**Hand-over note: bare robot car for schools**

I visited a distributor who supplies technology classes and contest clubs. They need a bare four-wheel robot car chassis that pupils wire and program themselves. It is sold without cells, controller, motor driver or switch, and all leads end free. They expect 2,000 a year.

- It must fit a contest box of 250 x 230 x 100 mm and weigh at most 550 g without cells.
- It carries 1 kg on dry indoor floors at 0.2 m/s or more, and turns on the spot.
- Fixed parts stay 12 mm clear of the floor, for cable covers.
- Supply is 6 V nominal from AA cells (14.5 x 50.5 mm). One set must last 90 minutes of driving.
- It takes either a Raspberry Pi (holes 49 x 58 mm) or an Arduino Uno, and also the clubs' caster (M4, 24 x 30 mm).
- Their sensor arms fit at the corners: M4 pivot, M4 clamp screw 16 mm away, at least 50 degrees of tilt.
- Clubs own drive units and wheels of the common TT pattern, and ours must interchange. A unit is 22.5 mm wide and 18.6 mm thick, with two M3 holes 17.5 mm apart, 20.6 mm from the axle. Its shaft is 5.4 mm round, 3.7 mm across flats, and stands 9 mm out.
- Pupils change wheels by hand.
- A blocked wheel must not break the drive.
- The customer will stock every wearing piece for ten years, including those inside the drives.

Factory cost should be about 25 euros, with tooling spread over five years.

The maker is a teaching-kit firm with assembly benches and a small workshop. Its regular suppliers cover castings, turned and milled parts, pressings, rubber, printed parts, sheet metal, springs, plastics moulding, wood, plating and paint, and catalogue hardware.

The designer's answer:

**What four small wheels have to push**

I start with the weight. A 480 g chassis, eight cells at 24 g and 1 kg of load make 1.67 kg, or 4.1 N on each wheel. Turning on the spot rules out a steering linkage, so the two sides run at different speeds and the tyres scrub sideways. With a wheelbase of 101 mm, a track of 178 mm and a friction of 1, each tyre needs 4.1 x 50.5/89 = 2.3 N of drive. On a 65 mm wheel that is 0.076 N m. A longer wheelbase would raise it.

The wheel size comes from the floor. The nose and tab of the drive reach 16.25 mm below the axle. A 55 mm wheel would leave 11.25 mm and miss the 12 mm; 65 mm leaves 16.25.

A 130-size motor gives about 5 N mm stalled and 9,600 rpm free at 6 V. Through 118:1 the wheel turns at about 80 rpm, or 0.27 m/s, with 0.15 N m rated. At stall it gives 5 x 118 x 0.66 = 0.39 N m. A faster 48:1 would leave about 0.06 N m rated, too little to turn with the load.

**Cells between the drives**

On a level floor two motors take about 0.5 A and the controller 0.1 A. One pack of four cells for everything would carry 1.1 A, and alkaline cells give only about 1 Ah at that drain, so it is flat in under an hour. I use two packs, one for each side. At 0.6 A and some 1.5 Ah, they should last 2.5 hours until they are flat.

A drive is 70 mm long, 54 of it on the motor's side of the axle. Laid along the frame and pointing inward, two of them need 108 mm between axles that are 101 mm apart. Pointing outward, they take the corners from the sensor arms. Upright they use height that is free: 32.5 + 26 + 28 = 86.5 mm to the tip of the motor shaft. The front and rear drives then stand 78.5 mm apart, and a 58 mm cell tray fits between them with 10 mm at each end for leads. Two trays side by side, 63.5 mm wide each, fit in the 142 mm inside the frame.

**One sheet for deck and drive mounts**

The frame is a channel of 2 mm aluminium 5052-H32, laser cut, bent twice and powder coated. The deck carries trays and boards; the flanges carry the drives. A moulded frame would need the largest tool of the project, and a press tool has little to do at 2,000 a year, so the cost aim favours the laser. Steel of 1 mm would weigh about 280 g against 190 and put the car over 550 g. For 1 kg in the middle of a deck strip only 30 mm wide, 10 x 142/4 = 355 N mm over 20 mm³ gives 18 MPa.

The axles lie at deck level, so each drive hangs through a window. The window is 24 mm wide and starts 39 mm from the centre line, because the drive is lowered 10 mm inboard to get its shaft past the flange and then pushed outward.

**The gearing**

Complete bought gearmotors would be the easy route, but their insides can change without notice, and the customer wants those pieces for ten years. I draw my own to the TT interface and buy the motor, pins and screws. Four identical drives let each of their moulds make 8,000 pieces a year.

The upright motor needs a right-angle stage. A worm would do it at perhaps 40% efficiency, which leaves 0.09 N m rated, hardly more than the turn needs, and it would lock when a pupil pushes the car. A 10-tooth pinion on a 40-tooth crown gear is better. Then follow 14:46, 8:24 and 8:24 teeth. Module 0.4 with 60 teeth and module 0.75 with 32 both give centres of 12 mm, so the three spur stages stack on two axes in the 18.6 mm case.

At 0.39 N m the last mesh carries 390/9 = 43 N on a face 3.2 mm wide. I estimate 50 to 57 MPa in its roots, against 65 for acetal. Module 0.4 there would raise it by 0.75/0.4, past the limit. The third gear works in both of the loaded stages, so it is glass-filled nylon. The other large gears are acetal and the motor pinion is nylon.

Weight and scrub put 4.1 x 17.4 + 4.1 x 32.5 = 205 N mm on the output shaft. Over the 14.1 mm between bearings that makes 14.5 N inside and 18.6 N outside. The outer land, 5.4 x 2.8 mm, sees 1.2 MPa from this at 80 rpm; the last mesh adds to it, most when the wheel is blocked and nothing turns. Greased plain bearings should do, but the wear of acetal in ABS still needs a running test; eight ball bearings a car would eat into the 25 euros. The shaft is moulded over a steel pin, which is its inner journal.

The case is two ABS halves with two pegs and two tapping screws. A soft TPU strap pulls the motor onto its seat, and heat-shrink tube covers motor, strap and solder joints and grips the leads.

**Wheels that come off by hand**

The ABS rim slides over the shaft's flats, which carry the torque. Six small crush ribs hold it, by my estimate with 40 to 90 N. There is no screw to lose. The hollow rubber tyre is moulded 0.6 mm a side under the rim and drives by its grip, estimated at 0.57 N m.

The wheel covers the two M3 x 25 screws of its drive. I use button heads 1.65 mm high, which stand 1.85 mm clear of the rim. Cap heads of 3 mm would leave 0.5, and I expect the rim to lean in by about 1 mm in a loaded turn.

**Trays, leads and the order of work**

The cell trays are polypropylene, because the cells snap in under walls that must bend many times. Springs and eyelets are riveted, and each lead is crimped in a ring tag under its terminal, so no hot iron comes near the tray. Each motor and each tray has a red and a black lead, twelve in all.

The gears go into the outer half from the open side, then the case is closed and the motor, strap, leads and sleeve follow. Trays go on the deck first, then each drive, followed by its wheel. To change a drive, the pupil frees its two leads, pulls the wheel and takes out two screws; at the front right, the board comes off first. To reach the gears, the sleeve is cut and replaced.

**Check against the note**

- Box: met, 220 x 204 x 86.5 mm.
- Mass: about 480 g by estimate; to be weighed.
- 1 kg on the deck: met with its weight in the middle, 18 MPa against a yield of about 190. More than about 84 mm forward or back of the middle, it tips the car, so the deck or the instructions must mark that limit.
- Speed: the motor loses about 1 V inside, so 5.5 V from fresh cells gives 80 x 4.5/5 = 72 rpm, or 0.25 m/s, less a little for rolling drag. Below about 4.7 V it misses 0.2; to be tested.
- Turning on the spot: 0.076 N m needed against 0.15 rated; to be tested.
- Floor clearance: met, 16.25 mm.
- 6 V from AA cells: met, 4 x 1.5 V on each side. 90 minutes: about 2.5 hours estimated, but down to some 0.8 V a cell, where the car is too slow. The time above 4.7 V has to be worked out from discharge curves and tested; if it falls short, the drives need a faster motor or less reduction.
- Boards: both hole patterns fit with M2.5 screws, the Uno by using the play in its holes; M3 screws leave it almost none. A straight USB plug meets the front right drive, so it needs an angled plug or spacers over 50 mm long.
- Caster: met, 4.2 mm holes at 24 x 30 mm. Sensor arms: met, 62 degrees.
- TT drives and wheels: met on the interface sizes: case 22.5 x 18.6 mm, holes 17.5 mm apart and 20.6 mm from the axle, shaft 5.4 by 3.7 mm and 9 mm out. The fit on the clubs' own pieces is still to be tried.
- Wheels by hand: to be tested. The moulding scatter decides the pull.
- Blocked wheel: not met yet, and the teeth are still to be tested. The tooth margin is thin at a full 6 V; on its cells I expect only 0.26 to 0.30 N m. The motor has no protection of its own, and pupils who program the driver may leave out the shut-off, so a blocked motor can overheat and burn out. Before release each drive needs its own protection against this, proven on a blocked wheel with fresh and with tired cells. A resettable fuse in the red lead is the first choice, but its rating isn't settled. A loaded turn takes 0.2 + 0.4 x 0.076/0.15 = 0.4 A a motor, and a fuse that holds this trips for certain only at about 0.8 A. With both wheels of a side blocked, fresh cells give each motor 0.85 A. Cells that have sagged to 4.4 V on the level give 4.9/(1 + 5/2) = 1.4 A, or 0.7 A each, and less as their resistance grows. Trials have to find a rating, and a place against the warm motor, that trip in time on tired cells and still let the car turn with its load. The model still lacks this protection.
- Spares: met for gears, cases, rims and tyres, which are our own drawings. The motor, with its brushes, is bought complete, so its supply for ten years has still to be agreed.
- Cost: not costed, so the 25 euros aren't shown; pieces, bench time and tooling spread over 10,000 cars must be added up before release. The repeated drive, the laser-cut frame, the plain bearings and the screwless wheel serve it.

design.py (build123d, millimetres) builds the pieces and their assembly, and ends with product, the parts list, where each made piece names the folder of its shop programs. Its other words: bodies: what moves as one, the first standing still; joins: how the copies of a body hold; joints: a tree, each at 0 in the pose drawn; flexible: thin and springy; couples: gears, screws, belts and cables; rolls: how it runs on the floor; cables: drawn only; order: each copy with the way it comes from, and how far; show: about six seconds of the product at work; set: formed after fitting; along: threaded on before the wire is fixed; carries: the load of its use; yearly: how many are made in a year; spec: the ratings, loads, sizes and flows of such a product; drives: what moves each axis; tools: tool points with their payload. Part 1 of 2:

FILE: design.py
"""Four-wheel school robot chassis: a bent aluminium channel, four upright gearmotors, four wheels, two cell holders."""

from collections import namedtuple
from math import acos, cos, degrees, hypot, pi, radians, sin, sqrt, tan

from build123d import *


# Layout: X forward, Y to the left
WHEELBASE, AXLE_Z = 101, 32.5
TRACK = 178
DRAFT, BORE_DRAFT = 1, 0.5
ON_BASE = (Align.CENTER, Align.CENTER, Align.MIN)

# Body; heights from the underside of the deck
DECK_Z = 31
BODY_L, BODY_W, SHEET, BEND_R = 220, 146, 2, 2
NOSE_W, ROOT_X = 70, 84
FLANGE_H, LOBE_H, LOBE_RAMP, MID_LOBE_W, EAR_LOBE_X = 26.5, 30.5, 4, 20, 87
EAR_Z, EAR_CHAMFER, EDGE_R = 5.5, 3, 2
PIVOT_X, PIVOT_Z, PIVOT_D = 104.5, 10.5, 4.5
TILT_R, TILT_ANGLE, TILT_W = 16, 62, 4.3  # M4 clamp slot
LOBE_HOLE_XS, LOBE_HOLE_D = (8, PIVOT_X - TILT_R), 4.2
RIM_SLOT_W, RIM_SLOT_IN, END_SLOT_L, BEVEL_SLOT_L, BEVEL_SLOT_AT = 3.6, 4.4, 66, 32, 19.5
WINDOW_W, WINDOW_Y = 24, 39
WINDOW_H = 6.5  # the window runs through the bend and clears the wheel hub
M3_CLEAR, PIP_HOLE_D = 3.4, 4.4
BOARD_HOLE_D, SHARED_HOLE_D, CASTER_HOLE_D = 3.8, 5, 4.2
PI_AT, PI_PITCH = (69, 5), (49, 58)  # Raspberry Pi pattern; its right-hand holes are widened to take the Uno too
UNO_AT, UNO_PITCH = (73, 27.5), 28  # the two end holes of an Arduino Uno
CASTER_AT, CASTER_PITCH = (76.5, 0), (24, 30)

# Gear case (TT pattern); Z along the axle from the joint face, Y up toward the motor
CASE_W, CASE_T, CASE_TOP, NOSE_R, CASE_FLOOR = 22.5, 18.6, 26, 5, 1.1
FIX_PITCH, FIX_Y, FIX_D = 17.5, 20.6, 3.3
ROOM_R, CHANNEL_W, TOP_WALL = 10, 6, 1.5
NECK_R, NECK_FLAT, NECK_L, MOTOR_PLAY = 11.1, 8.7, 11, 0.1
NOSE_PLAY = 0.02  # the motor's nose boss is a pilot that sets the depth of the first mesh
HOOK_W, HOOK_AT, HOOK_L, HOOK_H = 3, 5, 3, 0.85
PEG_X, PEG_D, PEG_H, PEG_HOLE_D = 8.3, 1.5, 2.5, 1.65
CASE_SCREW_AT, CASE_SCREW_D, CASE_SCREW_L = (5.3, 23), 1.7, 14
CASE_SCREW_CLEAR, CASE_SCREW_PILOT, PILOT_L, CASE_SCREW_RECESS = 2, 1.4, 7.5, (3.5, 1.6)
PIP_D, PIP_H, COLLAR_D, COLLAR_H = 4, 2, 7.6, 2
TAB_W, TAB_L, TAB_T, TAB_HOLE_D = 5, 5, 2.5, 2.2
POST_D, POST_Z = 5, 3.8
PAD_W, PAD_Y = 1.2, 18.5  # a rib backs the crown gear where the pinion presses on it
BRACE_W, BRACE_H = 1.1, 3.6  # a cross of ribs under the axle's post takes the push that seats the wheel
LEAD_IN, ROOT_FILLET = 0.3, 0.3

Teeth = namedtuple("Teeth", "module count angle shift tip root")  # pressure angle, profile shift, tip and root radius
MOTOR_PINION, CROWN_TEETH = Teeth(0.4, 10, 20, 0.1, 2.45, 1.5), 40
FINE_PINION, FINE_WHEEL = Teeth(0.4, 14, 20, 0.3, 3.3, 2.3), Teeth(0.4, 46, 20, -0.3, 9.5, 8.5)
COARSE_PINION, COARSE_WHEEL = Teeth(0.75, 8, 25, 0.3, 3.9, 2.25), Teeth(0.75, 24, 25, -0.3, 9.55, 7.9)  # the last two stages carry the stall torque
BACKLASH = 0.05  # off each tooth
CENTRES = COARSE_WHEEL.module * (COARSE_PINION.count + COARSE_WHEEL.count) / 2
FIRST_STAGE, SECOND_STAGE, STAGE = CROWN_TEETH / MOTOR_PINION.count, FINE_WHEEL.count / FINE_PINION.count, COARSE_WHEEL.count / COARSE_PINION.count
END_PLAY, BORE_PLAY = 0.1, 0.1
PIN_D, PIN_L, PIN_TOP = 2, 18, 10.5  # ISO 2338, pressed to the bottom of its hole in the outer half
PIN_GRIP, PIN_PLAY, PIN_SPARE = 0.03, 0.05, 0.7  # the inner half slips over it and has room for the longest pin
CROWN_BAND, CROWN_BACK, CROWN_ROOT, CROWN_TIP, CROWN_HUB = (7.7, 8.7), END_PLAY / 2 - POST_Z, -2.6, -1.7, (6.8, -1)  # stub teeth clear the pinion's rounded roots
SECOND_WHEEL, THIRD_WHEEL, OUTPUT_WHEEL = (-0.4, 1.8), (2.8, 4.3), (4.8, 8)
GEAR_TOP = CASE_T / 2 - CASE_FLOOR - END_PLAY
GATE_R, GATE_SINK_D, GATE_SINK_H = 5, 2.4, 0.4  # each wheel's gate is sunk in its back, away from the thrust faces
PINION_AT, PINION_L, PINION_BORE = -7.8, 5, 1.95
JOURNAL_D, JOURNAL_L, JOURNAL_Z = 2.5, 18, -7.8  # a steel pin is the inner end of the output shaft, and its end takes the wheel's push
SHAFT_D, SHAFT_BORE, SHAFT_FLATS, SHAFT_OUT, FLATS_L, SHAFT_CORE_D = 5.4, 5.55, 3.7, 9, 7, 1.8  # TT output shaft
SHAFT_END, SHAFT_CORE_L = CASE_T / 2 + SHAFT_OUT, 6.5

# Motor, size 130; Z up from its front face, terminals toward +Y
CAN_R, CAN_FLAT, CAN_L, CAN_WALL = 10, 7.5, 20, 0.5
NOSE_BOSS_D, NOSE_BOSS_L = 6.2, 1.6
MOTOR_L, CAP_WALL, CAP_BOSS_D, CAP_BOSS_FLAT, CAP_BOSS_L = 25, 1.2, 10, 4.4, 2
ROTOR_SHAFT_D, ROTOR_ENDS = 2, (-9.5, 28)
BUSH_D, BUSH_L, BUSH_BORE = 4.5, 1.6, 2.04
MAGNET_R, MAGNET_W, MAGNET_Z, MAGNET_L = 6.7, 11, 3, 13
POLE_R, SHOE_T, SHOE_GAP, TOOTH_W, CORE_R, STACK_Z, STACK_L = 6.3, 0.9, 1.6, 1.8, 2, 4.5, 10
COIL_SPAN, COIL_BUILD = (2.2, 4.4), 1.7
COMMUTATOR_D, COMMUTATOR_Z, COMMUTATOR_L = 3.6, 18.5, 5
BRUSH_T, BRUSH_W, BRUSH_Z, TERMINAL_X, TERMINAL_Y = 0.2, 1.6, 21.5, 5.2, 9.8

# Strap and heat-shrink sleeve, in the motor's frame
STRAP_T, STRAP_W, STRAP_RING_D, STRAP_END = 1, 7.4, 14.6, 2
STRAP_STRETCH = 0.6  # the soft strap is this much short of its hooks, and pulls the motor onto its seat
STRAP_LEG = [(NECK_FLAT + 0.15, STRAP_END), (NECK_FLAT, NECK_L), (CAN_FLAT + 0.2, MOTOR_L)]  # inner face, from hook to bridge
SLEEVE_T = 0.4
SLEEVE_ROWS = [  # inside: height, half width, then depth and half flat on the lead side and on the wheel side
    (0.3, 11.1, 11.4, 4.5, 9.9, 5.2), (4, 11.1, 11.5, 4.8, 9.9, 5.2), (8, 11.1, 11.5, 5.2, 9.8, 5.4), (11, 11.1, 11.4, 5.5, 9.8, 5.4),
    (14, 10.3, 11.1, 5.6, 9.5, 4.9), (17, 9.97, 10.8, 5.8, 9.3, 4.6), (20, 9.97, 10.5, 6.2, 9.1, 4.6), (22.5, 10, 10.2, 6.2, 8.9, 4.8),
    (24.2, 9.9, 9.6, 5.6, 8.8, 4.6), (25.1, 9, 8.9, 4.6, 8.6, 4.2), (25.5, 7.6, 8.4, 3.9, 8.4, 3.9),
]

# Wheel; Z outward from its middle plane
TYRE_R, TYRE_W, TREAD_EDGE, SHOULDER_R = 32.5, 26, (32, 10.5), 30.2
TREAD_T, SIDEWALL_T = 2.4, 2.4
PITCHES, GROOVE_W, GROOVE_FLOOR, RIB_W, NOTCH_L = 29, 0.8, 31.5, 3.3, 2.1
U_SPAN, U_W, TONGUE_W, TONGUE_L, U_SLANT, U_FLOOR, SIPES = (4.6, 9.8), 5.3, 2.1, 3.6, 0.25, 31.3, 3
RIM_R, RIM_W, LIP_R = 26.5, 25, 25
LIP_T, SEAT_R, BARREL_R = 1.5, 24.8, 23.2
BEAD_STRETCH, BEAD_CHAMFER = 0.6, 0.5  # the beads are smaller than the rim's bed and lips, and drive the tyre by their grip
BOWL, LEDGE = (21.6, 9.3), (20.4, 7.4)
SPOKES, SPOKE_TIP_W, SPOKE_ROOT_R, SPOKE_FILLET, SPOKE_T = 5, 5.6, 10, 3, 2.4
DISH_TOP, DISH_FLOOR, DISH_T = (9, 10.9), (7.6, 5.5), 1.6
HUB_CAP_R, HUB_CAP_Z, DIMPLE_AT, DIMPLE_R, STUD_AT, STUD_D = 4.6, 8.5, 13.4, 0.9, 6.2, 1.2
COLUMN_R, COLUMN_CORE_D, SOCKET_L, SOCKET_PLAY = 4.1, 3.6, 6.5, 0.05
CRUSH_W, CRUSH_L, CRUSH_X, CRUSH_GRIP = 0.2, 3, 1, 0.15  # only six crush ribs in the socket grip the shaft, so a hand pulls the wheel off
GUSSET_T, GUSSET_L = 1, 10  # five ribs brace the hub column
CASE_Y = BODY_W / 2 - SHEET - CASE_T / 2
WHEEL_Z = TRACK / 2 - CASE_Y  # middle of the wheel from the joint face of the case
SPOKE_ANGLES = {"front left": 0, "front right": 8, "rear right": 55, "rear left": 0}

# Holder for four AA cells (14.5 x 50.5)
HOLDER_Y, TRAY_L, TRAY_W, TRAY_H, TRAY_R = 36.3, 58, 63.5, 16, 7
TRAY_FLOOR, TRAY_WALL, SIDE_H, BAY_PITCH, CELL_Z = 2, 1.4, 12.6, 15.5, 9.3
DIVIDER_T, DIVIDER_H, DIVIDER_DIP, DIVIDER_XS = 0.75, 13.5, 8, (13, 20)
FINGER_W, FINGER_Z, FINGER_FLARE = 13.5, 6, 5
SLIT_W, SLIT_Z = 1.2, 7  # frees the curled top of each side wall from the end walls
GRIP_GAP, GRIP_ROOT, CURL_Z = 13.3, 10, 12.4  # a cell snaps in under the curled side walls and the dividers' barbs
BARB_XS, BARB_Z, BARB_TOP_W = (20, 23.5), 12.9, 1.6
RAMP_W, RAMP_Z = 4, 12.1  # a ramp of 15 degrees leads the cell's plus end onto its eyelet
CORE_W = 1.4  # windows in the floor let the mould form the undersides of curls, barbs and ramps
LINK_GAP, SLOT_W, SLOT_H = 1.8, 1.6, 6
CRADLE_T, CRADLE_W, CRADLE_PLAY = 0.5, 1, 0.1  # cradles on the end walls place each spring for its eyelet
CORNER_RIB, CORNER_RIB_T, LEAD_HOLE_AT = (5, 5), 1, (18.5, 13.7)
EYELET_D, EYELET_BORE, EYELET_FLANGE, EYELET_ROLL, EYELET_LIP = 2.8, 2.2, 5.2, 4.4, 0.4
SEAT_D, SEAT_DEPTH, PEEP_D = 6, 0.3, 1.6
TAG_D, TAG_HOLE_D, TAG_T, TAG_SEAT_D, CRIMP_D = 5.4, 2.9, 0.3, 7.4, 2  # a ring tag is crimped on each lead and riveted under its eyelet
JAW_AT, JAW_L, JAW_T, JAW_H = 5, 2.5, 1, 1.8  # pairs of ribs beside each terminal hold the tag's crimp
SUNK_HEAD_D, SUNK_HEAD_H, COUNTERSINK_D, HOLDER_SCREW_L = 5.5, 1.65, 6.3, 8  # ISO 7046 M3
WIRE_D, EYE_R, LINK_RISE, END_RISE = 0.6, 1.8, 1.1, 1.3  # rise of a half turn; the springs are drawn free, and press a cell with 5 to 8 N
LINK_COILS = (3.3, 3.3, 3.2, 3.1, 3.1, 3, 2.9, 2.8, 2.7, 2.4)  # radius of each half turn
END_COILS = (2.6, 3.5, 3.5, 3.5, 3.5, 3.5, 3.5, 3.5, 3.5, 3.3)  # wide enough to pass the eyelet's flange
BAYS = [BAY_PITCH * (k - 1.5) for k in range(4)]
WALL_X = TRAY_L / 2 - TRAY_WALL

MOTOR_SCREW_L, LEAD_D = 25, 1.4
BUTTON_D, BUTTON_H, BUTTON_RIM, BUTTON_TOP_D, BUTTON_R, KEY_AF, KEY_DEPTH = 5.7, 1.65, 0.25, 2.5, 3.2, 2, 1.1  # ISO 7380 M3: the low heads clear the back of the rim


# ---------------------------------------------------------------- body

def deck_plan():
    """The deck from above, out to the outer faces of the flanges."""
    tangent = BODY_W / 2 - SHEET - BEND_R
    corner, root = Vector(BODY_L / 2, NOSE_W / 2), Vector(ROOT_X, tangent)
    along = (root - corner).normalized()
    bevel_slot = corner + along * BEVEL_SLOT_AT + Vector(-along.Y, along.X) * RIM_SLOT_IN
    with BuildSketch() as plan:
        Polygon((0, 0), (corner.X, 0), corner, root, (ROOT_X, BODY_W / 2), (0, BODY_W / 2), align=None)
        with Locations((corner.X - RIM_SLOT_IN, 0)):
            SlotOverall(END_SLOT_L, RIM_SLOT_W, rotation=90, mode=Mode.SUBTRACT)
        with Locations(bevel_slot):
            SlotOverall(BEVEL_SLOT_L, RIM_SLOT_W, rotation=Vector(1, 0).get_signed_angle(along, Vector(0, 0, 1)), mode=Mode.SUBTRACT)
        with Locations((WHEELBASE / 2, WINDOW_Y)):
            Rectangle(WINDOW_W, BODY_W / 2 - WINDOW_Y, align=(Align.CENTER, Align.MIN), mode=Mode.SUBTRACT)
        mirror(about=Plane.XZ)
        mirror(about=Plane.YZ)
        for side, d in ((1, BOARD_HOLE_D), (-1, SHARED_HOLE_D)):
            with Locations((PI_AT[0], PI_AT[1] + side * PI_PITCH[1] / 2)), GridLocations(PI_PITCH[0], 0, 2, 1):
                Circle(d / 2, mode=Mode.SUBTRACT)
        with Locations(UNO_AT), GridLocations(UNO_PITCH, 0, 2, 1):
            Circle(BOARD_HOLE_D / 2, mode=Mode.SUBTRACT)
        with Locations(CASTER_AT), GridLocations(*CASTER_PITCH, 2, 2):
            Circle(CASTER_HOLE_D / 2, mode=Mode.SUBTRACT)
        with GridLocations(0, 2 * HOLDER_Y, 1, 2), Locations((0, BAYS[0]), (0, BAYS[3])):
            Circle(M3_CLEAR / 2, mode=Mode.SUBTRACT)
    return plan.sketch


def flange_profile():
    """A flange from the side, above its bend."""
    tip, foot, axle = BODY_L / 2, SHEET + BEND_R, AXLE_Z - DECK_Z
    with BuildSketch() as side:
        Polygon((0, foot), (ROOT_X, foot), (ROOT_X, EAR_Z), (tip - EAR_CHAMFER, EAR_Z), (tip, EAR_Z + EAR_CHAMFER),
                (tip, LOBE_H - EAR_CHAMFER), (tip - EAR_CHAMFER, LOBE_H), (EAR_LOBE_X, LOBE_H), (EAR_LOBE_X - LOBE_RAMP, FLANGE_H),
                (MID_LOBE_W / 2 + LOBE_RAMP, FLANGE_H), (MID_LOBE_W / 2, LOBE_H), (0, LOBE_H), align=None)
        fillet([v for v in side.vertices() if v.X > 0 and (v.X > ROOT_X or v.Y > EAR_Z)], EDGE_R)
        with Locations((PIVOT_X, PIVOT_Z)):
            Circle(PIVOT_D / 2, mode=Mode.SUBTRACT)
        with BuildLine(mode=Mode.PRIVATE):
            tilt = CenterArc((PIVOT_X, PIVOT_Z), TILT_R, 90, TILT_ANGLE)
        SlotArc(tilt, TILT_W, mode=Mode.SUBTRACT)
        with Locations(*[(x, PIVOT_Z + TILT_R) for x in LOBE_HOLE_XS]):
            Circle(LOBE_HOLE_D / 2, mode=Mode.SUBTRACT)
        with Locations((WHEELBASE / 2, 0)):
            Rectangle(WINDOW_W, 2 * WINDOW_H, mode=Mode.SUBTRACT)
        with Locations((WHEELBASE / 2, axle + CENTRES)):
            Circle(PIP_HOLE_D / 2, mode=Mode.SUBTRACT)
        with Locations((WHEELBASE / 2, axle + FIX_Y)), GridLocations(FIX_PITCH, 0, 2, 1):
            Circle(M3_CLEAR / 2, mode=Mode.SUBTRACT)
        mirror(about=Plane.YZ)
    return side.sketch


def make_body():
    plan, profile, foot = deck_plan(), flange_profile(), SHEET + BEND_R
    with BuildPart() as body:
        with BuildSketch(Plane.YZ):
            RectangleRounded(BODY_W, LOBE_H, foot, align=(Align.CENTER, Align.MIN))
            with Locations((0, SHEET)):
                RectangleRounded(BODY_W - 2 * SHEET, LOBE_H, BEND_R, align=(Align.CENTER, Align.MIN), mode=Mode.SUBTRACT)
        extrude(amount=BODY_L / 2, both=True)
        extrude(plan, amount=foot, dir=(0, 0, 1), mode=Mode.INTERSECT)
        for y in (BODY_W / 2 - SHEET, -BODY_W / 2):
            extrude(Plane.XZ.offset(-y) * profile, amount=SHEET, dir=(0, 1, 0))
    return body.part


# ---------------------------------------------------------------- gear case

def cone(d, z0, z1, draft=DRAFT, mode=Mode.ADD):
    """A drafted boss or core, d across at z0 and narrowing toward z1."""
    with Locations(Location((0, 0, z0), (0 if z1 > z0 else 180, 0, 0))):
        Cone(d / 2, d / 2 - abs(z1 - z0) * tan(radians(draft)), abs(z1 - z0), align=ON_BASE, mode=mode)


def rod(d, z0, z1, mode=Mode.ADD):
    with Locations((0, 0, min(z0, z1))):
        Cylinder(d / 2, abs(z1 - z0), align=ON_BASE, mode=mode)


def lead_in(d, z, way):
    """Chamfers the mouth of a hole that runs from z in the direction way."""
    cone(d + 2 * LEAD_IN, z, z + way * 2 * LEAD_IN, 45, Mode.SUBTRACT)


def flatted(r, flat):
    """A circle with two flats, at +Y and -Y."""
    with BuildSketch(mode=Mode.PRIVATE) as section:
        Circle(r)
        Rectangle(3 * r, 2 * flat, mode=Mode.INTERSECT)
    return section.sketch


PEGS = [(side * PEG_X, -PEG_X) for side in (1, -1)]
CASE_SCREWS = [(side * CASE_SCREW_AT[0], CASE_SCREW_AT[1]) for side in (1, -1)]
FIXINGS = [(side * FIX_PITCH / 2, FIX_Y) for side in (1, -1)]


def case_shell():
    """What both halves share: box, gear room, motor neck, strap hook and fixing holes."""
    slope = tan(radians(DRAFT))
    with BuildPart(mode=Mode.PRIVATE) as neck:
        extrude(Plane.XZ.offset(TOP_WALL / 2 - CASE_TOP) * flatted(NECK_R, NECK_FLAT), amount=-NECK_L - TOP_WALL)
        split(bisect_by=Plane.XY)
        split(bisect_by=Plane((0, CASE_TOP + NECK_L, 0), z_dir=(0, -1, -slope)))
    with BuildPart(mode=Mode.PRIVATE) as seat:
        extrude(Plane.XZ.offset(TOP_WALL - CASE_TOP) * flatted(CAN_R + MOTOR_PLAY, CAN_FLAT + MOTOR_PLAY / 2), amount=-MOTOR_L)
        split(bisect_by=Plane((0, CASE_TOP, CAN_FLAT), z_dir=(0, 1, -slope)))
    with BuildPart(mode=Mode.PRIVATE) as shell:
        with BuildSketch() as outline:
            with Locations((0, -CASE_W / 2)):
                Rectangle(CASE_W, CASE_W / 2 + CASE_TOP, align=(Align.CENTER, Align.MIN))
            fillet(outline.vertices().group_by(Axis.Y)[0], NOSE_R)
        extrude(amount=CASE_T / 2, taper=DRAFT)
        fillet([e for e in shell.edges().group_by(Axis.Z)[-1] if e.center().Y < CASE_TOP - 1], LEAD_IN)
        add(neck.part)
        add(seat.part, mode=Mode.SUBTRACT)
        with BuildSketch() as room:
            with Locations((0, CENTRES / 2)):
                SlotCenterToCenter(CENTRES, 2 * ROOM_R, rotation=90)
            Rectangle(CHANNEL_W, CASE_TOP - TOP_WALL, align=(Align.CENTER, Align.MIN))
            fillet([v for v in room.vertices() if v.Y > CENTRES + 1], ROOT_FILLET + LEAD_IN)
        extrude(amount=CASE_T / 2 - CASE_FLOOR, taper=DRAFT, mode=Mode.SUBTRACT)
        fillet(shell.faces().filter_by(Plane.XY).filter_by_position(Axis.Z, CASE_T / 2 - CASE_FLOOR - 0.01, CASE_T / 2 - CASE_FLOOR + 0.01)[0].edges(), ROOT_FILLET)
        with Locations((0, CASE_TOP - TOP_WALL, 0)):
            Cylinder(NOSE_BOSS_D / 2 + NOSE_PLAY, 3 * TOP_WALL, rotation=(90, 0, 0), mode=Mode.SUBTRACT)
        with BuildSketch(Plane.YZ), Locations((CASE_TOP + HOOK_AT, NECK_FLAT)):
            Polygon((0, 0), (HOOK_L, 0), (HOOK_L / 3, HOOK_H), (0, HOOK_H), align=None)
        extrude(amount=HOOK_W / 2, both=True)
        with Locations(*FIXINGS):
            cone(FIX_D, 0, CASE_T / 2, BORE_DRAFT, Mode.SUBTRACT)
    return shell.part


def make_outer_half():
    face, shell = CASE_T / 2, case_shell()
    with BuildPart() as half:
        add(shell)
        cone(COLLAR_D, face, face + COLLAR_H)
        rod(SHAFT_BORE, 0, face + COLLAR_H, Mode.SUBTRACT)
        lead_in(SHAFT_BORE, face - CASE_FLOOR, 1)
        with Locations((0, CENTRES)):
            cone(PIP_D, face, face + PIP_H, 4 * DRAFT)
            rod(PIN_D - PIN_GRIP, 0, PIN_TOP, Mode.SUBTRACT)
            lead_in(PIN_D - PIN_GRIP, face - CASE_FLOOR, 1)
        with BuildSketch():
            with Locations((0, -CASE_W / 2 - TAB_L + (TAB_L + 1) / 2)):
                Rectangle(TAB_W, TAB_L + 1)
            with Locations((0, -CASE_W / 2 - TAB_L / 2)):
                Circle(TAB_HOLE_D / 2, mode=Mode.SUBTRACT)
        extrude(amount=TAB_T)
        with Locations(*PEGS):
            cone(PEG_HOLE_D, 0, face - CASE_FLOOR, BORE_DRAFT, Mode.SUBTRACT)
        with Locations(*CASE_SCREWS):
            cone(CASE_SCREW_CLEAR, 0, face, BORE_DRAFT, Mode.SUBTRACT)
            rod(CASE_SCREW_RECESS[0], face - CASE_SCREW_RECESS[1], face, Mode.SUBTRACT)
    return half.part


def make_inner_half():
    floor, axle_post, shell = CASE_T / 2 - CASE_FLOOR, END_PLAY - SECOND_WHEEL[0], case_shell()
    with BuildPart() as half:
        add(shell)
        cone(POST_D + END_PLAY, floor, axle_post)
        with Locations((0, CENTRES)):
            cone(POST_D + END_PLAY, floor, POST_Z)
        with BuildSketch(Plane.XY.offset(floor)):
            Rectangle(2 * ROOM_R + BRACE_W, BRACE_W)
            Rectangle(BRACE_W, 2 * ROOM_R + BRACE_W)
        extrude(amount=-BRACE_H, taper=DRAFT)
        with BuildSketch(Plane.XZ.offset(-PAD_Y)), Locations((0, floor)):
            Trapezoid(PAD_W, floor - POST_Z, 90 - DRAFT, rotation=180, align=(Align.CENTER, Align.MIN))
        extrude(amount=PAD_Y - CASE_TOP + TOP_WALL / 2)
        rod(JOURNAL_D + BORE_PLAY, axle_post, END_PLAY - JOURNAL_Z, Mode.SUBTRACT)
        lead_in(JOURNAL_D + BORE_PLAY, axle_post, 1)
        with Locations((0, CENTRES)):
            rod(PIN_D + PIN_PLAY, POST_Z, PIN_L - PIN_TOP + PIN_SPARE, Mode.SUBTRACT)
            lead_in(PIN_D + PIN_PLAY, POST_Z, 1)
        with Locations(*PEGS):
            rod(PEG_D, -PEG_H, 0)
        chamfer(half.edges().group_by(Axis.Z)[0], LEAD_IN)
        with Locations(*CASE_SCREWS):
            cone(CASE_SCREW_PILOT, 0, PILOT_L, BORE_DRAFT, Mode.SUBTRACT)
    return half.part


# ---------------------------------------------------------------- gears

def involute(angle):
    return tan(angle) - angle


def base_radius(teeth):
    return teeth.module * teeth.count / 2 * cos(radians(teeth.angle))


def half_tooth(teeth, r):
    """Half the angle of a tooth at radius r."""
    angle = radians(teeth.angle)
    thick = teeth.module * (pi / 2 + 2 * teeth.shift * tan(angle)) - BACKLASH
    return thick / (teeth.module * teeth.count) + involute(angle) - involute(acos(min(base_radius(teeth) / r, 1)))


def spur(teeth, turn):
    """An involute gear's outline with fully rounded roots, and a tooth at the angle turn."""
    step = 2 * pi / teeth.count
    foot = teeth.root * (1 + step / 2 - half_tooth(teeth, teeth.root))
    flank = [(r, half_tooth(teeth, r)) for r in (foot + (teeth.tip - foot) * t for t in (0, 0.15, 0.4, 0.7, 1))]
    polar = lambda r, a: (r * cos(a), r * sin(a))
    with BuildSketch(mode=Mode.PRIVATE) as outline:
        with BuildLine():
            for k in range(teeth.count):
                a = radians(turn) + k * step
                rising, falling = ([polar(r, a + s * h) for r, h in flank] for s in (-1, 1))
                Spline(*rising)
                Line(rising[-1], falling[-1])
                Spline(*falling)
                ThreePointArc(falling[0], polar(teeth.root, a + step / 2), polar(foot, a + step - flank[0][1]))
        make_face()
    return outline.sketch


def small_gear(teeth, z0, z1):
    """A pinion, chamfered at the end that slides into mesh."""
    extrude(Plane.XY.offset(z0) * spur(teeth, 90 + 180 / teeth.count), amount=z1 - z0, dir=(0, 0, 1))
    with BuildSketch(Plane.XZ, mode=Mode.PRIVATE) as corner:
        Polygon((teeth.tip - LEAD_IN, z1), (teeth.tip + LEAD_IN, z1 - 2 * LEAD_IN), (teeth.tip + LEAD_IN, z1), align=None)
    revolve(corner.sketch, Axis.Z, mode=Mode.SUBTRACT)


def large_gear(teeth, z0, z1):
    extrude(Plane.XY.offset(z0) * spur(teeth, 90), amount=z1 - z0, dir=(0, 0, 1))
    gate_dimple(z0)


def gate_dimple(z):
    with Locations((0, -GATE_R)):
        cone(GATE_SINK_D, z, z + GATE_SINK_H, 30, Mode.SUBTRACT)


def crown_section(radius):
    """A crown tooth cut square to its radius: the rack that the pinion rolls on there."""
    rolling = radius / FIRST_STAGE
    lean = tan(acos(base_radius(MOTOR_PINION) / rolling))
    half = rolling * (pi / MOTOR_PINION.count - half_tooth(MOTOR_PINION, rolling)) - BACKLASH / 2
    foot, top = (half - (z + rolling) * lean for z in (CROWN_ROOT, CROWN_TIP))
    return (-foot, CROWN_ROOT), (foot, CROWN_ROOT), (top, CROWN_TIP), (-top, CROWN_TIP)


def make_pinion():
    with BuildPart() as pinion:
        extrude(spur(MOTOR_PINION, -90), amount=PINION_L, dir=(0, 0, 1))
        rod(PINION_BORE, 0, PINION_L, Mode.SUBTRACT)
        cone(PINION_BORE + LEAD_IN, PINION_L, PINION_L - LEAD_IN, 30, Mode.SUBTRACT)
    return pinion.part


def make_crown_gear():
    top = THIRD_WHEEL[0] - END_PLAY
    with BuildPart() as tooth:
        for radius in (CROWN_BAND[0], sum(CROWN_BAND) / 2, CROWN_BAND[1]):
            with BuildSketch(Plane.YZ.offset(radius)):
                Polygon(*crown_section(radius), align=None)
        loft()
    with BuildPart() as gear:
        rod(2 * (CROWN_BAND[1] + END_PLAY), CROWN_BACK, CROWN_ROOT)
        gate_dimple(CROWN_BACK)
        with PolarLocations(0, CROWN_TEETH):
            add(tooth.part)
        cone(CROWN_HUB[0], CROWN_ROOT, CROWN_HUB[1])
        small_gear(FINE_PINION, CROWN_HUB[1], top)
        rod(PIN_D + BORE_PLAY, CROWN_BACK, top, Mode.SUBTRACT)
        lead_in(PIN_D + BORE_PLAY, top, -1)
    return gear.part


def make_second_gear():
    top = OUTPUT_WHEEL[0] - END_PLAY
    with BuildPart() as gear:
        large_gear(FINE_WHEEL, *SECOND_WHEEL)
        small_gear(COARSE_PINION, SECOND_WHEEL[1], top)
        rod(JOURNAL_D + BORE_PLAY, SECOND_WHEEL[0], top, Mode.SUBTRACT)
        lead_in(JOURNAL_D + BORE_PLAY, top, -1)
    return gear.part


def make_third_gear():
    with BuildPart() as gear:
        large_gear(COARSE_WHEEL, *THIRD_WHEEL)
        small_gear(COARSE_PINION, THIRD_WHEEL[1], GEAR_TOP)
        rod(PIN_D + BORE_PLAY, THIRD_WHEEL[0], GEAR_TOP, Mode.SUBTRACT)
        lead_in(PIN_D + BORE_PLAY, GEAR_TOP, -1)
    return gear.part


def make_output_gear():
    shoulder, journal = SHAFT_END - FLATS_L, make_journal_pin()
    with BuildPart() as gear:
        large_gear(COARSE_WHEEL, *OUTPUT_WHEEL)
        cone(COLLAR_D, OUTPUT_WHEEL[1], GEAR_TOP)
        cone(SHAFT_D + 2 * (shoulder - GEAR_TOP) * tan(radians(BORE_DRAFT)), GEAR_TOP, shoulder, BORE_DRAFT)
        extrude(Plane.XY.offset(shoulder) * flatted(SHAFT_D / 2, SHAFT_FLATS / 2), amount=FLATS_L)
        chamfer(gear.edges().group_by(Axis.Z)[-1], LEAD_IN)
        cone(SHAFT_CORE_D, SHAFT_END, SHAFT_END - SHAFT_CORE_L, BORE_DRAFT, Mode.SUBTRACT)
        with Locations((0, 0, JOURNAL_Z)):
            add(journal, mode=Mode.SUBTRACT)
    return gear.part


def dowel(d, length):
    with BuildPart(mode=Mode.PRIVATE) as pin:
        rod(d, 0, length)
        chamfer(pin.edges().filter_by(GeomType.CIRCLE), d / 10)
    return pin.part


def make_gear_pin():
    return dowel(PIN_D, PIN_L)


def make_journal_pin():
    return dowel(JOURNAL_D, JOURNAL_L)


# ---------------------------------------------------------------- motor (bought)

def make_motor_can():
    with BuildPart() as can:
        extrude(flatted(CAN_R, CAN_FLAT), amount=CAN_L)
        fillet(can.edges().group_by(Axis.Z)[0], CAN_WALL)
        extrude(Plane.XY.offset(CAN_WALL) * flatted(CAN_R - CAN_WALL, CAN_FLAT - CAN_WALL), amount=CAN_L, mode=Mode.SUBTRACT)
        rod(NOSE_BOSS_D, -NOSE_BOSS_L, 0)
        rod(BUSH_D, CAN_WALL - BUSH_L, CAN_WALL, Mode.SUBTRACT)
        rod(ROTOR_SHAFT_D + 1, -NOSE_BOSS_L, 0, Mode.SUBTRACT)
    return can.part


def make_motor_magnet():
    with BuildPart() as magnet:
        with BuildSketch(Plane.XY.offset(MAGNET_Z)):
            Circle(CAN_R - CAN_WALL)
            Circle(MAGNET_R, mode=Mode.SUBTRACT)
            Rectangle(CAN_R, MAGNET_W, align=(Align.MIN, Align.CENTER), mode=Mode.INTERSECT)
        extrude(amount=MAGNET_L)
    return magnet.part


def make_motor_bush():
    with BuildPart() as bush:
        rod(BUSH_D, 0, BUSH_L)
        rod(BUSH_BORE, 0, BUSH_L, Mode.SUBTRACT)
    return bush.part


def brush(side):
    """A brush leaf in plan: from the commutator to its solder tag outside the cap."""
    x, knee = COMMUTATOR_D / 2, CAN_FLAT - 2 * CAP_WALL
    line = [(x, -1), (x, 1), (TERMINAL_X - 1, knee), (TERMINAL_X - 1, TERMINAL_Y - 2), (TERMINAL_X, TERMINAL_Y)]
    with BuildSketch(Plane.XY.offset(BRUSH_Z), mode=Mode.PRIVATE) as leaf:
        outline = [(side * u, v) for u, v in line + [(u + BRUSH_T, v) for u, v in line[::-1]]]
        Polygon(*outline[::-side], align=None)
    return leaf.sketch


def make_motor_brush():
    with BuildPart() as leaf:
        extrude(brush(1), amount=BRUSH_W, dir=(0, 0, 1))
    return leaf.part


def make_motor_cap():
    with BuildPart() as cap:
        extrude(Plane.XY.offset(CAN_L) * flatted(CAN_R, CAN_FLAT), amount=MOTOR_L - CAN_L)
        extrude(Plane.XY.offset(MOTOR_L) * flatted(CAP_BOSS_D / 2, CAP_BOSS_FLAT), amount=CAP_BOSS_L)
        fillet(cap.edges().group_by(Axis.Z)[-1], LEAD_IN)
        fillet(cap.faces().filter_by(Plane.XY).sort_by(Axis.Z)[1].outer_wire().edges(), CAP_WALL)
        extrude(Plane.XY.offset(CAN_L) * flatted(CAN_R - CAN_WALL, CAN_FLAT - CAN_WALL), amount=-CAP_WALL)
        extrude(Plane.XY.offset(MOTOR_L - CAP_WALL) * flatted(CAN_R - CAP_WALL, CAN_FLAT - CAP_WALL), amount=-MOTOR_L, mode=Mode.SUBTRACT)
        rod(BUSH_D, MOTOR_L - CAP_WALL, MOTOR_L - CAP_WALL + BUSH_L, Mode.SUBTRACT)
        rod(ROTOR_SHAFT_D + LEAD_IN, MOTOR_L, MOTOR_L + CAP_BOSS_L, Mode.SUBTRACT)
        for side in (1, -1):
            extrude(brush(side), amount=BRUSH_W, dir=(0, 0, 1), mode=Mode.SUBTRACT)
    return cap.part


def make_motor_rotor():
    with BuildPart() as rotor:
        rod(ROTOR_SHAFT_D, *ROTOR_ENDS)
        chamfer(rotor.edges().filter_by(GeomType.CIRCLE), LEAD_IN)
        with BuildSketch(Plane.XY.offset(STACK_Z)):
            Circle(POLE_R)
            Circle(POLE_R - SHOE_T, mode=Mode.SUBTRACT)
            with PolarLocations(POLE_R, 3, 60):
                Rectangle(POLE_R, SHOE_GAP, mode=Mode.SUBTRACT)
            with PolarLocations(0, 3):
                Rectangle(POLE_R - SHOE_T / 2, TOOTH_W, align=(Align.MIN, Align.CENTER))
            Circle(CORE_R)
        extrude(amount=STACK_L)
        rod(COMMUTATOR_D, CAN_WALL + END_PLAY, CAN_WALL + 1)  # thrust collar
    return rotor.part


def make_motor_winding():
    """Three coils, their tails and the commutator."""
    with BuildPart() as coil:
        with BuildSketch(Plane.YZ.offset(COIL_SPAN[0])), Locations((0, STACK_Z + STACK_L / 2)):
            RectangleRounded(TOOTH_W + 2 * COIL_BUILD, STACK_L + 2 * COIL_BUILD, COIL_BUILD)
            Rectangle(TOOTH_W, STACK_L, mode=Mode.SUBTRACT)
        extrude(amount=COIL_SPAN[1] - COIL_SPAN[0])
        with Locations((COIL_SPAN[0] + CAN_WALL, 0)):
            rod(CAN_WALL, STACK_Z + STACK_L + 1, COMMUTATOR_Z)
    with BuildPart() as winding:
        rod(COMMUTATOR_D, COMMUTATOR_Z, COMMUTATOR_Z + COMMUTATOR_L)
        rod(2 * COIL_SPAN[0] + 2, COMMUTATOR_Z - CAN_WALL, COMMUTATOR_Z)
        rod(ROTOR_SHAFT_D, STACK_Z, MOTOR_L, Mode.SUBTRACT)
        with PolarLocations(0, 3):
            add(coil.part)
    return winding.part


def strap_outline(t):
    """The inside of the strap seen from the side, grown by t."""
    right = [(y + t, z + t * (z == MOTOR_L)) for y, z in STRAP_LEG]
    return right + [(-y, z) for y, z in right[::-1]]


def make_strap():
    with BuildPart() as strap:
        with BuildSketch(Plane.YZ) as side:
            Polygon(*strap_outline(STRAP_T), align=None)
            Polygon(*strap_outline(0), align=None, mode=Mode.SUBTRACT)
            fillet(side.vertices().group_by(Axis.Y)[-1], 2 * STRAP_T)
            fillet(side.vertices().filter_by_position(Axis.Y, MOTOR_L - 0.01, MOTOR_L + 0.01), STRAP_T)
        extrude(amount=CAN_R, both=True)
        with BuildSketch():
            Circle(STRAP_RING_D / 2)
            Rectangle(STRAP_W, CASE_W)
            Circle(CAP_BOSS_D / 2 + MOTOR_PLAY, mode=Mode.SUBTRACT)
        extrude(amount=2 * MOTOR_L, mode=Mode.INTERSECT)
        with Locations((0, 0, HOOK_AT + STRAP_STRETCH)):
            Box(HOOK_W + 4 * MOTOR_PLAY, CASE_W, HOOK_L + LEAD_IN, align=ON_BASE, mode=Mode.SUBTRACT)
    return strap.part


def sleeve_section(row, grow):
    """A closed curve: round at the sides, drawn flat over the strap and the leads."""
    z, half, *faces = row
    right = []
    for way, depth, flat in ((-1, *faces[2:]), (1, *faces[:2])):
        a, b, f = half + grow, depth + grow, flat + grow / 3
        r = ((a - f) ** 2 + b ** 2) / (2 * (a - f))
        sweep_angle = acos(1 - (a - f) / r)
        quarter = [(a - r + r * cos(k * sweep_angle), way * r * sin(k * sweep_angle)) for k in (0.3, 0.6, 0.88)]
        quarter += [(0.8 * f, way * b), (0.4 * f, way * b)]
        right += quarter if way > 0 else quarter[::-1] + [(a, 0)]
    ring = [(0, right[0][1]), *right, (0, right[-1][1]), *[(-x, y) for x, y in right[::-1]]]
    return Wire([Edge.make_spline([Vector(x, y, z + grow * z / SLEEVE_ROWS[-1][0]) for x, y in ring], periodic=True, parameters=list(range(len(ring) + 1)))])


def even(rows, count):
    """Rows at even steps, on curves that pass through the given ones and never overshoot them."""
    steps = [hypot(b[0] - a[0], b[1] - a[1]) for a, b in zip(rows, rows[1:])]
    rates = [[(v - u) / h for u, v in zip(a, b)] for a, b, h in zip(rows, rows[1:], steps)]
    slopes = [rates[0], *([2 * p * q / (p + q) if p * q > 0 else 0 for p, q in zip(a, b)] for a, b in zip(rates, rates[1:])), rates[-1]]
    out = []
    for i in range(count):
        s, k = i * sum(steps) / (count - 1), 0
        while k < len(steps) - 1 and s > steps[k]:
            s, k = s - steps[k], k + 1
        t, h = s / steps[k], steps[k]
        out.append([(1 + 2 * t) * (1 - t) ** 2 * a + t * (1 - t) ** 2 * h * p + t * t * (3 - 2 * t) * b + t * t * (t - 1) * h * q
                    for a, b, p, q in zip(rows[k], rows[k + 1], slopes[k], slopes[k + 1])])
    return out


def make_sleeve():
    """Heat-shrink tube as shrunk over neck, motor, strap and leads."""
    outside, inside = even(SLEEVE_ROWS, 30), even([(0, *SLEEVE_ROWS[0][1:]), *SLEEVE_ROWS[1:]], 30)
    with BuildPart() as sleeve:
        loft([Face(sleeve_section(row, SLEEVE_T)) for row in outside])
        loft([Face(sleeve_section(row, 0)) for row in inside], mode=Mode.SUBTRACT)
        extrude(Face(sleeve_section(inside[-1], -SLEEVE_T / 4)), amount=CAP_BOSS_L, dir=(0, 0, 1), mode=Mode.SUBTRACT)
    return sleeve.part


# ---------------------------------------------------------------- wheel

def spoke_face(r):
    """Height of the spokes' outer face at radius r."""
    return DISH_TOP[1] + (BOWL[1] - DISH_TOP[1]) * (r - DISH_TOP[0]) / (BOWL[0] - DISH_TOP[0])


def make_rim():
    face, mouth = RIM_W / 2, SHAFT_END - WHEEL_Z - SOCKET_L
    back, web = DISH_FLOOR[1] - DISH_T, DISH_TOP[0] + DISH_T
    with BuildSketch() as star:
        with BuildLine():
            root = (SPOKE_ROOT_R * cos(pi / SPOKES), SPOKE_ROOT_R * sin(pi / SPOKES))
            spoke = [Vector(BARREL_R, -SPOKE_TIP_W / 2), Vector(BARREL_R, SPOKE_TIP_W / 2), Vector(root)]
            Polyline(*[p.rotate(Axis.Z, 360 * k / SPOKES) for k in range(SPOKES) for p in spoke], close=True)
        make_face()
        fillet([v for v in star.vertices() if hypot(v.X, v.Y) < DIMPLE_AT], SPOKE_FILLET)
    with BuildPart() as spider:
        with BuildSketch(Plane.XZ):
            Polygon((0, back), (DISH_FLOOR[0] + DISH_T, back), (web, spoke_face(web) - SPOKE_T), (BARREL_R - 1, spoke_face(BARREL_R - 1) - SPOKE_T),
                    (BARREL_R - 1, spoke_face(BARREL_R - 1)), DISH_TOP, DISH_FLOOR, (HUB_CAP_R + LEAD_IN, DISH_FLOOR[1]),
                    (HUB_CAP_R, HUB_CAP_Z), (0, HUB_CAP_Z), align=None)
        revolve(axis=Axis.Z)
        extrude(star.sketch, amount=face, dir=(0, 0, 1), taper=DRAFT, mode=Mode.INTERSECT)
    with BuildPart() as gusset:
        with BuildSketch(Plane.YZ.offset(COLUMN_R - 1)):
            Polygon((-GUSSET_T / 2, back - GUSSET_L), (GUSSET_T / 2, back - GUSSET_L), (GUSSET_T / 2 + END_PLAY, back), (-GUSSET_T / 2 - END_PLAY, back), align=None)
        extrude(amount=DISH_FLOOR[0])
        split(bisect_by=Plane((DISH_TOP[0], 0, back), z_dir=(-GUSSET_L, 0, DISH_TOP[0] - COLUMN_R)))
    with BuildPart() as rim:
        with BuildSketch(Plane.XZ) as barrel:
            Polygon((BARREL_R + LEAD_IN, -face), (RIM_R, -face), (RIM_R, LIP_T - face - END_PLAY), (SEAT_R, LIP_T - face), (SEAT_R, face - LIP_T),
                    (RIM_R, face - LIP_T + END_PLAY), (RIM_R, face), (LIP_R, face), BOWL, (BOWL[0] - END_PLAY, LEDGE[1]), LEDGE,
                    (LEDGE[0], LEDGE[1] - LIP_T), (BARREL_R, LEDGE[1] - LIP_T), align=None)
            fillet([v for v in barrel.vertices() if v.Y > face - END_PLAY], LEAD_IN)
        revolve(axis=Axis.Z)
        add(spider.part)
        cone(2 * (COLUMN_R + (back - mouth) * tan(radians(DRAFT))), back, mouth)
        with PolarLocations(0, SPOKES):
            add(gusset.part)
        extrude(Plane.XY.offset(mouth) * flatted((SHAFT_D + SOCKET_PLAY) / 2, (SHAFT_FLATS + SOCKET_PLAY) / 2), amount=SOCKET_L, mode=Mode.SUBTRACT)
        chamfer(rim.faces().sort_by(Axis.Z)[0].inner_wires()[0].edges(), LEAD_IN)
        with BuildSketch(Plane.XY.offset(mouth + SOCKET_L)):
            with GridLocations(2 * CRUSH_X, 0, 2, 1):
                Rectangle(CRUSH_W, SHAFT_FLATS + 1)
            Rectangle(SHAFT_D + 1, CRUSH_W)
            add(flatted((SHAFT_D - CRUSH_GRIP) / 2, (SHAFT_FLATS - CRUSH_GRIP) / 2), mode=Mode.SUBTRACT)
        extrude(amount=-CRUSH_L)
        cone(COLUMN_CORE_D, mouth, HUB_CAP_Z - DISH_T, BORE_DRAFT, Mode.SUBTRACT)
        with PolarLocations(DIMPLE_AT, SPOKES):
            cone(4 * DIMPLE_R, spoke_face(DIMPLE_AT) + DIMPLE_R, spoke_face(DIMPLE_AT) - DIMPLE_R / 2, 45, Mode.SUBTRACT)
        with PolarLocations(STUD_AT, SPOKES, 180 / SPOKES):
            cone(STUD_D, DISH_FLOOR[1], DISH_FLOOR[1] + STUD_D / 2, 10 * DRAFT)
    return rim.part


def make_tyre():
    wall, bead, seat, lip = TYRE_W / 2, RIM_W / 2 - LIP_T, SEAT_R - BEAD_STRETCH, RIM_R - BEAD_STRETCH
    shoulder = Vector(SHOULDER_R, 0, wall) - Vector(TREAD_EDGE[0], 0, TREAD_EDGE[1])
    with BuildPart() as pattern:  # the grooves of one pitch; the two sides are half a pitch apart
        for side in (1, -1):
            turn = Rot(0, 0, side * 90 / PITCHES)
            with BuildSketch(turn * Plane.YZ.offset(U_FLOOR)):
                (low, high), tongue = U_SPAN, U_SPAN[1] - TONGUE_L
                corners = [(-U_W, low), (U_W, low), (U_W, high), (TONGUE_W, high), (TONGUE_W, tongue), (-TONGUE_W, tongue), (-TONGUE_W, high), (-U_W, high)]
                Polygon(*[(u / 2 + U_SLANT * (z - tongue), side * z) for u, z in corners][::side], align=None)
            extrude(amount=TREAD_T)
            with BuildSketch(turn * Rot(0, 0, -150 / PITCHES) * Plane.YZ.offset(GROOVE_FLOOR + END_PLAY)), Locations((0, side * (RIB_W - NOTCH_L / 2))):
                Rectangle(GROOVE_W, NOTCH_L)
            extrude(amount=TREAD_T)
            for k in range(SIPES):
                middle = (TREAD_EDGE[0] + shoulder.X / 2 - END_PLAY, 0, side * (TREAD_EDGE[1] + shoulder.Z / 2))
                with BuildSketch(turn * Rot(0, 0, 360 * (k - 1) / SIPES / PITCHES) * Plane(middle, x_dir=(0, 1, 0), z_dir=(shoulder.Z, 0, -side * shoulder.X))):
                    Rectangle(GROOVE_W, shoulder.length + 1, rotation=side * 15)
                extrude(amount=TREAD_T)
    with BuildPart() as tyre:
        with BuildSketch(Plane.XZ) as section:
            with BuildLine():
                crown = ThreePointArc((TREAD_EDGE[0], -TREAD_EDGE[1]), (TYRE_R, 0), TREAD_EDGE)
                inner = TYRE_R - TREAD_T
                for side in (1, -1):
                    RadiusArc((TREAD_EDGE[0], side * TREAD_EDGE[1]), (SHOULDER_R, side * wall), -side * TREAD_T)
                    Polyline(*[(r, side * z) for r, z in ((SHOULDER_R, wall), (RIM_R + 1, wall), (lip, RIM_W / 2 - BEAD_STRETCH / 2), (lip, bead + END_PLAY), (seat, bead), (seat, bead - SIDEWALL_T),
                                                         (RIM_R, bead - SIDEWALL_T), (RIM_R + 1.5, wall - SIDEWALL_T), (inner - 1, wall - SIDEWALL_T), (inner, bead - SIDEWALL_T))])
                Line((inner, bead - SIDEWALL_T), (inner, SIDEWALL_T - bead))
            make_face()
            chamfer(section.vertices().group_by(Axis.X)[0], BEAD_CHAMFER)
            with Locations(*[(GROOVE_FLOOR, k * RIB_W) for k in (-1, 0, 1)]):
                Rectangle(TREAD_T, GROOVE_W, align=(Align.MIN, Align.CENTER), mode=Mode.SUBTRACT)
        revolve(axis=Axis.Z)
        with PolarLocations(0, PITCHES, 180 / PITCHES):
            add(pattern.part, mode=Mode.SUBTRACT)
    return tyre.part


# ---------------------------------------------------------------- cell holder

EYELETS = [(1, 0), (-1, 1), (1, 2)]  # end and bay of each eyelet that holds a link spring for the next bay
TERMINALS = [(-1, 0), (-1, 3)]  # minus, plus
PLUS_CONTACTS = [(*at, WIRE_D + EYELET_LIP) for at in EYELETS] + [(*TERMINALS[1], EYELET_LIP)]  # end, bay, and how far the flange stands off the wall


def end_wall(end, y, x=WALL_X):
    """A place on the inside of an end wall, with Z into the bay and X toward the next bay."""
    return Plane((end * x, y, CELL_Z), x_dir=(0, 1, 0), z_dir=(-end, 0, 0)).location


def link_floor(end):
    """Height of the ledge on which a spring's link lies where it crosses a divider."""
    return CELL_Z + end * (EYE_R + LINK_COILS[0]) / 2 - WIRE_D / 2 - CRADLE_PLAY


def notch(x, z, width, flare):
    """A notch in XZ that is width wide at its floor z, and opens upward."""
    wider = TRAY_H * tan(radians(flare))
    with BuildSketch(Plane.XZ, mode=Mode.PRIVATE) as opening:
        Polygon((x - width / 2, z), (x + width / 2, z), (x + width / 2 + wider, z + TRAY_H), (x - width / 2 - wider, z + TRAY_H), align=None)
    return opening.sketch


def tray_divider(end):
    """A divider with a barb toward each end, and a gap at one end wall for the spring's link."""
    root, barb = DIVIDER_T / 2 + (DIVIDER_H - TRAY_FLOOR) * tan(radians(BORE_DRAFT)), (BAY_PITCH - GRIP_GAP) / 2
    with BuildPart(mode=Mode.PRIVATE) as divider:
        with BuildSketch(Plane.YZ):
            Polygon((-root, TRAY_FLOOR), (root, TRAY_FLOOR), (DIVIDER_T / 2, DIVIDER_H), (-DIVIDER_T / 2, DIVIDER_H), align=None)
        extrude(amount=WALL_X + TRAY_WALL / 4, both=True)
        with BuildSketch(Plane.XZ):
            Polygon((-DIVIDER_XS[0], DIVIDER_DIP), (DIVIDER_XS[0], DIVIDER_DIP), (DIVIDER_XS[1], DIVIDER_H), (-DIVIDER_XS[1], DIVIDER_H), align=None)
        extrude(amount=DIVIDER_T, both=True, mode=Mode.SUBTRACT)
        extrude(notch(end * WALL_X, link_floor(end), 2 * LINK_GAP, DRAFT), amount=DIVIDER_T, both=True, mode=Mode.SUBTRACT)
        with BuildSketch(Plane.YZ.offset(BARB_XS[0]), Plane.YZ.offset(-BARB_XS[1])):
            Polygon((-barb, GRIP_ROOT), (barb, GRIP_ROOT), (barb, BARB_Z), (BARB_TOP_W / 2, DIVIDER_H), (-BARB_TOP_W / 2, DIVIDER_H), (-barb, BARB_Z), align=None)
        extrude(amount=BARB_XS[1] - BARB_XS[0])
    return divider.part


def spring_cradle(end, y, r, sides):
    """A pad on an end wall, with a round seat for wire that is coiled to radius r; it stands to one side of y or to both."""
    seat = r + WIRE_D / 2 + CRADLE_PLAY
    with BuildPart(mode=Mode.PRIVATE) as cradle:
        with BuildSketch(Plane.YZ.offset(end * WALL_X)):
            with Locations(*[(y + side * (seat + CRADLE_W) / 2, TRAY_FLOOR) for side in sides]):
                Rectangle(seat + CRADLE_W, CELL_Z - TRAY_FLOOR, align=(Align.CENTER, Align.MIN))
            with Locations((y, CELL_Z)):
                Circle(seat, mode=Mode.SUBTRACT)
        extrude(amount=CRADLE_T + END_PLAY, both=True)
        split(bisect_by=Plane((end * (WALL_X - CRADLE_T), y, CELL_Z), z_dir=(end, 0, -tan(radians(BORE_DRAFT)))))
    return cradle.part

def tray_windows():
    """The shafts that run up from the underside to the curls, barbs and ramps."""
    slope, face = tan(radians(BORE_DRAFT)), (BAY_PITCH - DIVIDER_T) / 2
    with BuildPart(mode=Mode.PRIVATE) as windows:
        for y in BAYS:
            for side in (1, -1):
                outer = abs(y + side * BAY_PITCH) > TRAY_W / 2
                (x0, x1), top, wall = ((FINGER_W / 2, WALL_X - SLIT_W), CURL_Z, face + END_PLAY / 2) if outer else (BARB_XS, BARB_Z, face - END_PLAY / 2)
                outline = [(face - CORE_W, 0), (wall + GRIP_ROOT * slope, 0), (wall, GRIP_ROOT), (GRIP_GAP / 2, top), (face - CORE_W + top * slope, top)]
                with BuildSketch(Plane.YZ.offset(x0), Plane.YZ.offset(-x1)):
                    Polygon(*[(y + side * u, z) for u, z in outline][::side], align=None)
                extrude(amount=x1 - x0)
        for end, bay, _ in PLUS_CONTACTS:
            with BuildSketch(Plane.XZ.offset(-BAYS[bay])), Locations((end * (WALL_X - CORE_W / 2), 0)):
                Trapezoid(CORE_W + 2 * CELL_Z * slope, RAMP_Z, 90 - BORE_DRAFT, align=(Align.CENTER, Align.MIN))
            extrude(amount=RAMP_W / 2, both=True)
    return windows.part


def make_holder_tray():
    slope, side_wall = tan(radians(BORE_DRAFT)), BAYS[3] + (BAY_PITCH - DIVIDER_T) / 2
    with BuildSketch(Plane.YZ) as outline:
        Trapezoid(TRAY_W, TRAY_H, 90 - DRAFT, align=(Align.CENTER, Align.MIN))
        fillet(outline.vertices().group_by(Axis.Y)[-1], TRAY_R)
    with BuildPart() as curls:  # the tops of the side walls lean in over the outer cells
        with BuildSketch(Plane.YZ):
            add(outline.sketch_local)
            with Locations((0, SLIT_Z)):
                Rectangle(2 * TRAY_W, SIDE_H - SLIT_Z, align=(Align.CENTER, Align.MIN), mode=Mode.INTERSECT)
            Rectangle(2 * BAYS[3] + GRIP_GAP, 3 * TRAY_H, mode=Mode.SUBTRACT)
        extrude(amount=WALL_X, both=True)
        for end in (1, -1):
            extrude(notch(end * WALL_X, SLIT_Z, 2 * SLIT_W, DRAFT), amount=TRAY_W, both=True, mode=Mode.SUBTRACT)
    with BuildPart() as tray:
        extrude(outline.sketch, amount=TRAY_L / 2, both=True)
        for z, half in ((TRAY_FLOOR, side_wall - (CELL_Z - TRAY_FLOOR) * slope), (SLIT_Z, TRAY_W)):
            with BuildSketch(Plane.XY.offset(z)):
                Rectangle(2 * (WALL_X - (CELL_Z - z) * slope), 2 * half)
            extrude(amount=TRAY_H, taper=-BORE_DRAFT, mode=Mode.SUBTRACT)
        add(curls.part)
        extrude(notch(0, FINGER_Z, FINGER_W, FINGER_FLARE), amount=TRAY_W, both=True, mode=Mode.SUBTRACT)
        for end, bay in EYELETS:
            with Locations((0, BAYS[bay] + BAY_PITCH / 2, 0)):
                add(tray_divider(end))
            add(spring_cradle(end, BAYS[bay], EYE_R, [-1]))
            add(spring_cradle(end, BAYS[bay + 1], LINK_COILS[0], [1]))
        add(spring_cradle(-1, BAYS[0] + END_COILS[0] - EYE_R, END_COILS[0], [1, -1]))
        with BuildSketch(Plane.YZ.offset(-WALL_X)), Locations((side_wall, TRAY_FLOOR)):  # corner rib beside the plus terminal
            Polygon((-CORNER_RIB[0], 0), (LEAD_IN, 0), (LEAD_IN, CORNER_RIB[1]), align=None)
        extrude(amount=CORNER_RIB_T, both=True)
        for end, bay, proud in PLUS_CONTACTS:
            ramp = [(LEAD_IN, CELL_Z / 2), (LEAD_IN, TRAY_H - END_PLAY), (END_PLAY, TRAY_H - END_PLAY), (-proud, RAMP_Z), (-proud, CELL_Z / 2)]
            with BuildSketch(Plane.XZ.offset(-BAYS[bay])):
                Polygon(*[(end * (WALL_X + u), z) for u, z in ramp][::end], align=None)
            extrude(amount=RAMP_W / 2, both=True)
        add(tray_windows(), mode=Mode.SUBTRACT)
        with BuildSketch(Plane.YZ.offset(-TRAY_L / 2)):
            with Locations((0, link_floor(-1))):
                Rectangle(SLOT_W, SLOT_H, align=(Align.CENTER, Align.MIN))
            with Locations(LEAD_HOLE_AT):
                Circle(PEEP_D / 2)
        extrude(amount=TRAY_WALL + LEAD_IN, mode=Mode.SUBTRACT)
        for end in (1, -1):
            for bay, y in enumerate(BAYS):
                seat_d, depth = (TAG_SEAT_D, SEAT_DEPTH + TAG_T) if (end, bay) in TERMINALS else (SEAT_D, SEAT_DEPTH)
                with Locations(end_wall(end, y)):
                    rod(EYELET_D if (end, bay) in EYELETS + TERMINALS else PEEP_D, -TRAY_WALL, 1, Mode.SUBTRACT)
                    rod(seat_d, -TRAY_WALL, depth - TRAY_WALL, Mode.SUBTRACT)
        with BuildSketch(Plane.YZ.offset(-TRAY_L / 2)), Locations(*[(BAYS[bay], CELL_Z) for _, bay in TERMINALS]):
            with GridLocations(2 * JAW_AT, CRIMP_D + JAW_T, 2, 2):
                Rectangle(JAW_L, JAW_T)
        extrude(amount=-JAW_H)
        with Locations((0, BAYS[0], TRAY_FLOOR), (0, BAYS[3], TRAY_FLOOR)):
            CounterSinkHole(FIX_D / 2, COUNTERSINK_D / 2, counter_sink_angle=90)
    return tray.part


def spring_arcs(coils, step, flat=1):
    """Start, middle and end of each half turn of a contact spring; those on the wall and the last lie flat."""
    x, z, arcs = coils[0], WIRE_D / 2, []
    for k, r in enumerate(coils):
        way, rise = (-1) ** k, step * (flat <= k < len(coils) - 1)
        span = sqrt(4 * r * r - rise * rise)
        arcs.append((Vector(x, 0, z), Vector(x - way * span / 2, way * r, z + rise / 2), Vector(x - way * span, 0, z + rise)))
        x, z = x - way * span, z + rise
    return arcs


def link_spring_path():
    """Open eye round the eyelet, straight link to the next bay, conical spring."""
    r = LINK_COILS[0]
    lean = degrees(acos((r - EYE_R) / BAY_PITCH)) - 90
    place = Pos(BAY_PITCH, 0, 0) * Rot(0, 0, -90 + lean)
    arcs = [[(place * Pos(p)).position for p in arc] for arc in spring_arcs(LINK_COILS, LINK_RISE)]
    eye = [Vector(EYE_R, 0, WIRE_D / 2).rotate(Axis.Z, -90 + lean - a) for a in (260, 195, 130, 65, 0)]
    return [eye[:3], eye[2:], (eye[-1], arcs[0][0]), *arcs]


def end_spring_path():
    """Flat eye round the eyelet, which opens out into the spring."""
    return spring_arcs((EYE_R, *END_COILS), END_RISE, flat=2)


def contact_spring(path):
    with BuildPart() as spring:
        with BuildLine() as wire:
            for points in path:
                ThreePointArc(*points) if len(points) == 3 else Line(*points)
        with BuildSketch(Plane(wire.wire() @ 0, z_dir=wire.wire() % 0)):
            Circle(WIRE_D / 2)
        sweep(path=wire.wire())
    return spring.part


def make_link_spring():
    return contact_spring(link_spring_path())


def make_end_spring():
    return contact_spring(end_spring_path())


def eyelet(under):
    """A brass eyelet as set: its flange stands under off the wall, its other end is rolled into the seat."""
    seat = SEAT_DEPTH - TRAY_WALL
    with BuildPart() as part:
        rod(EYELET_FLANGE, under, under + EYELET_LIP)
        rod(EYELET_ROLL, seat - EYELET_LIP, seat)
        rod(EYELET_D, seat, under)
        rod(EYELET_BORE, seat - EYELET_LIP, under + EYELET_LIP, Mode.SUBTRACT)
        rims = part.edges().filter_by(GeomType.CIRCLE).group_by(Axis.Z)
        fillet(rims[0] + rims[-1], 0.8 * EYELET_LIP)
    return part.part


def make_eyelet():
    return eyelet(WIRE_D)


def make_plus_eyelet():
    return eyelet(0)
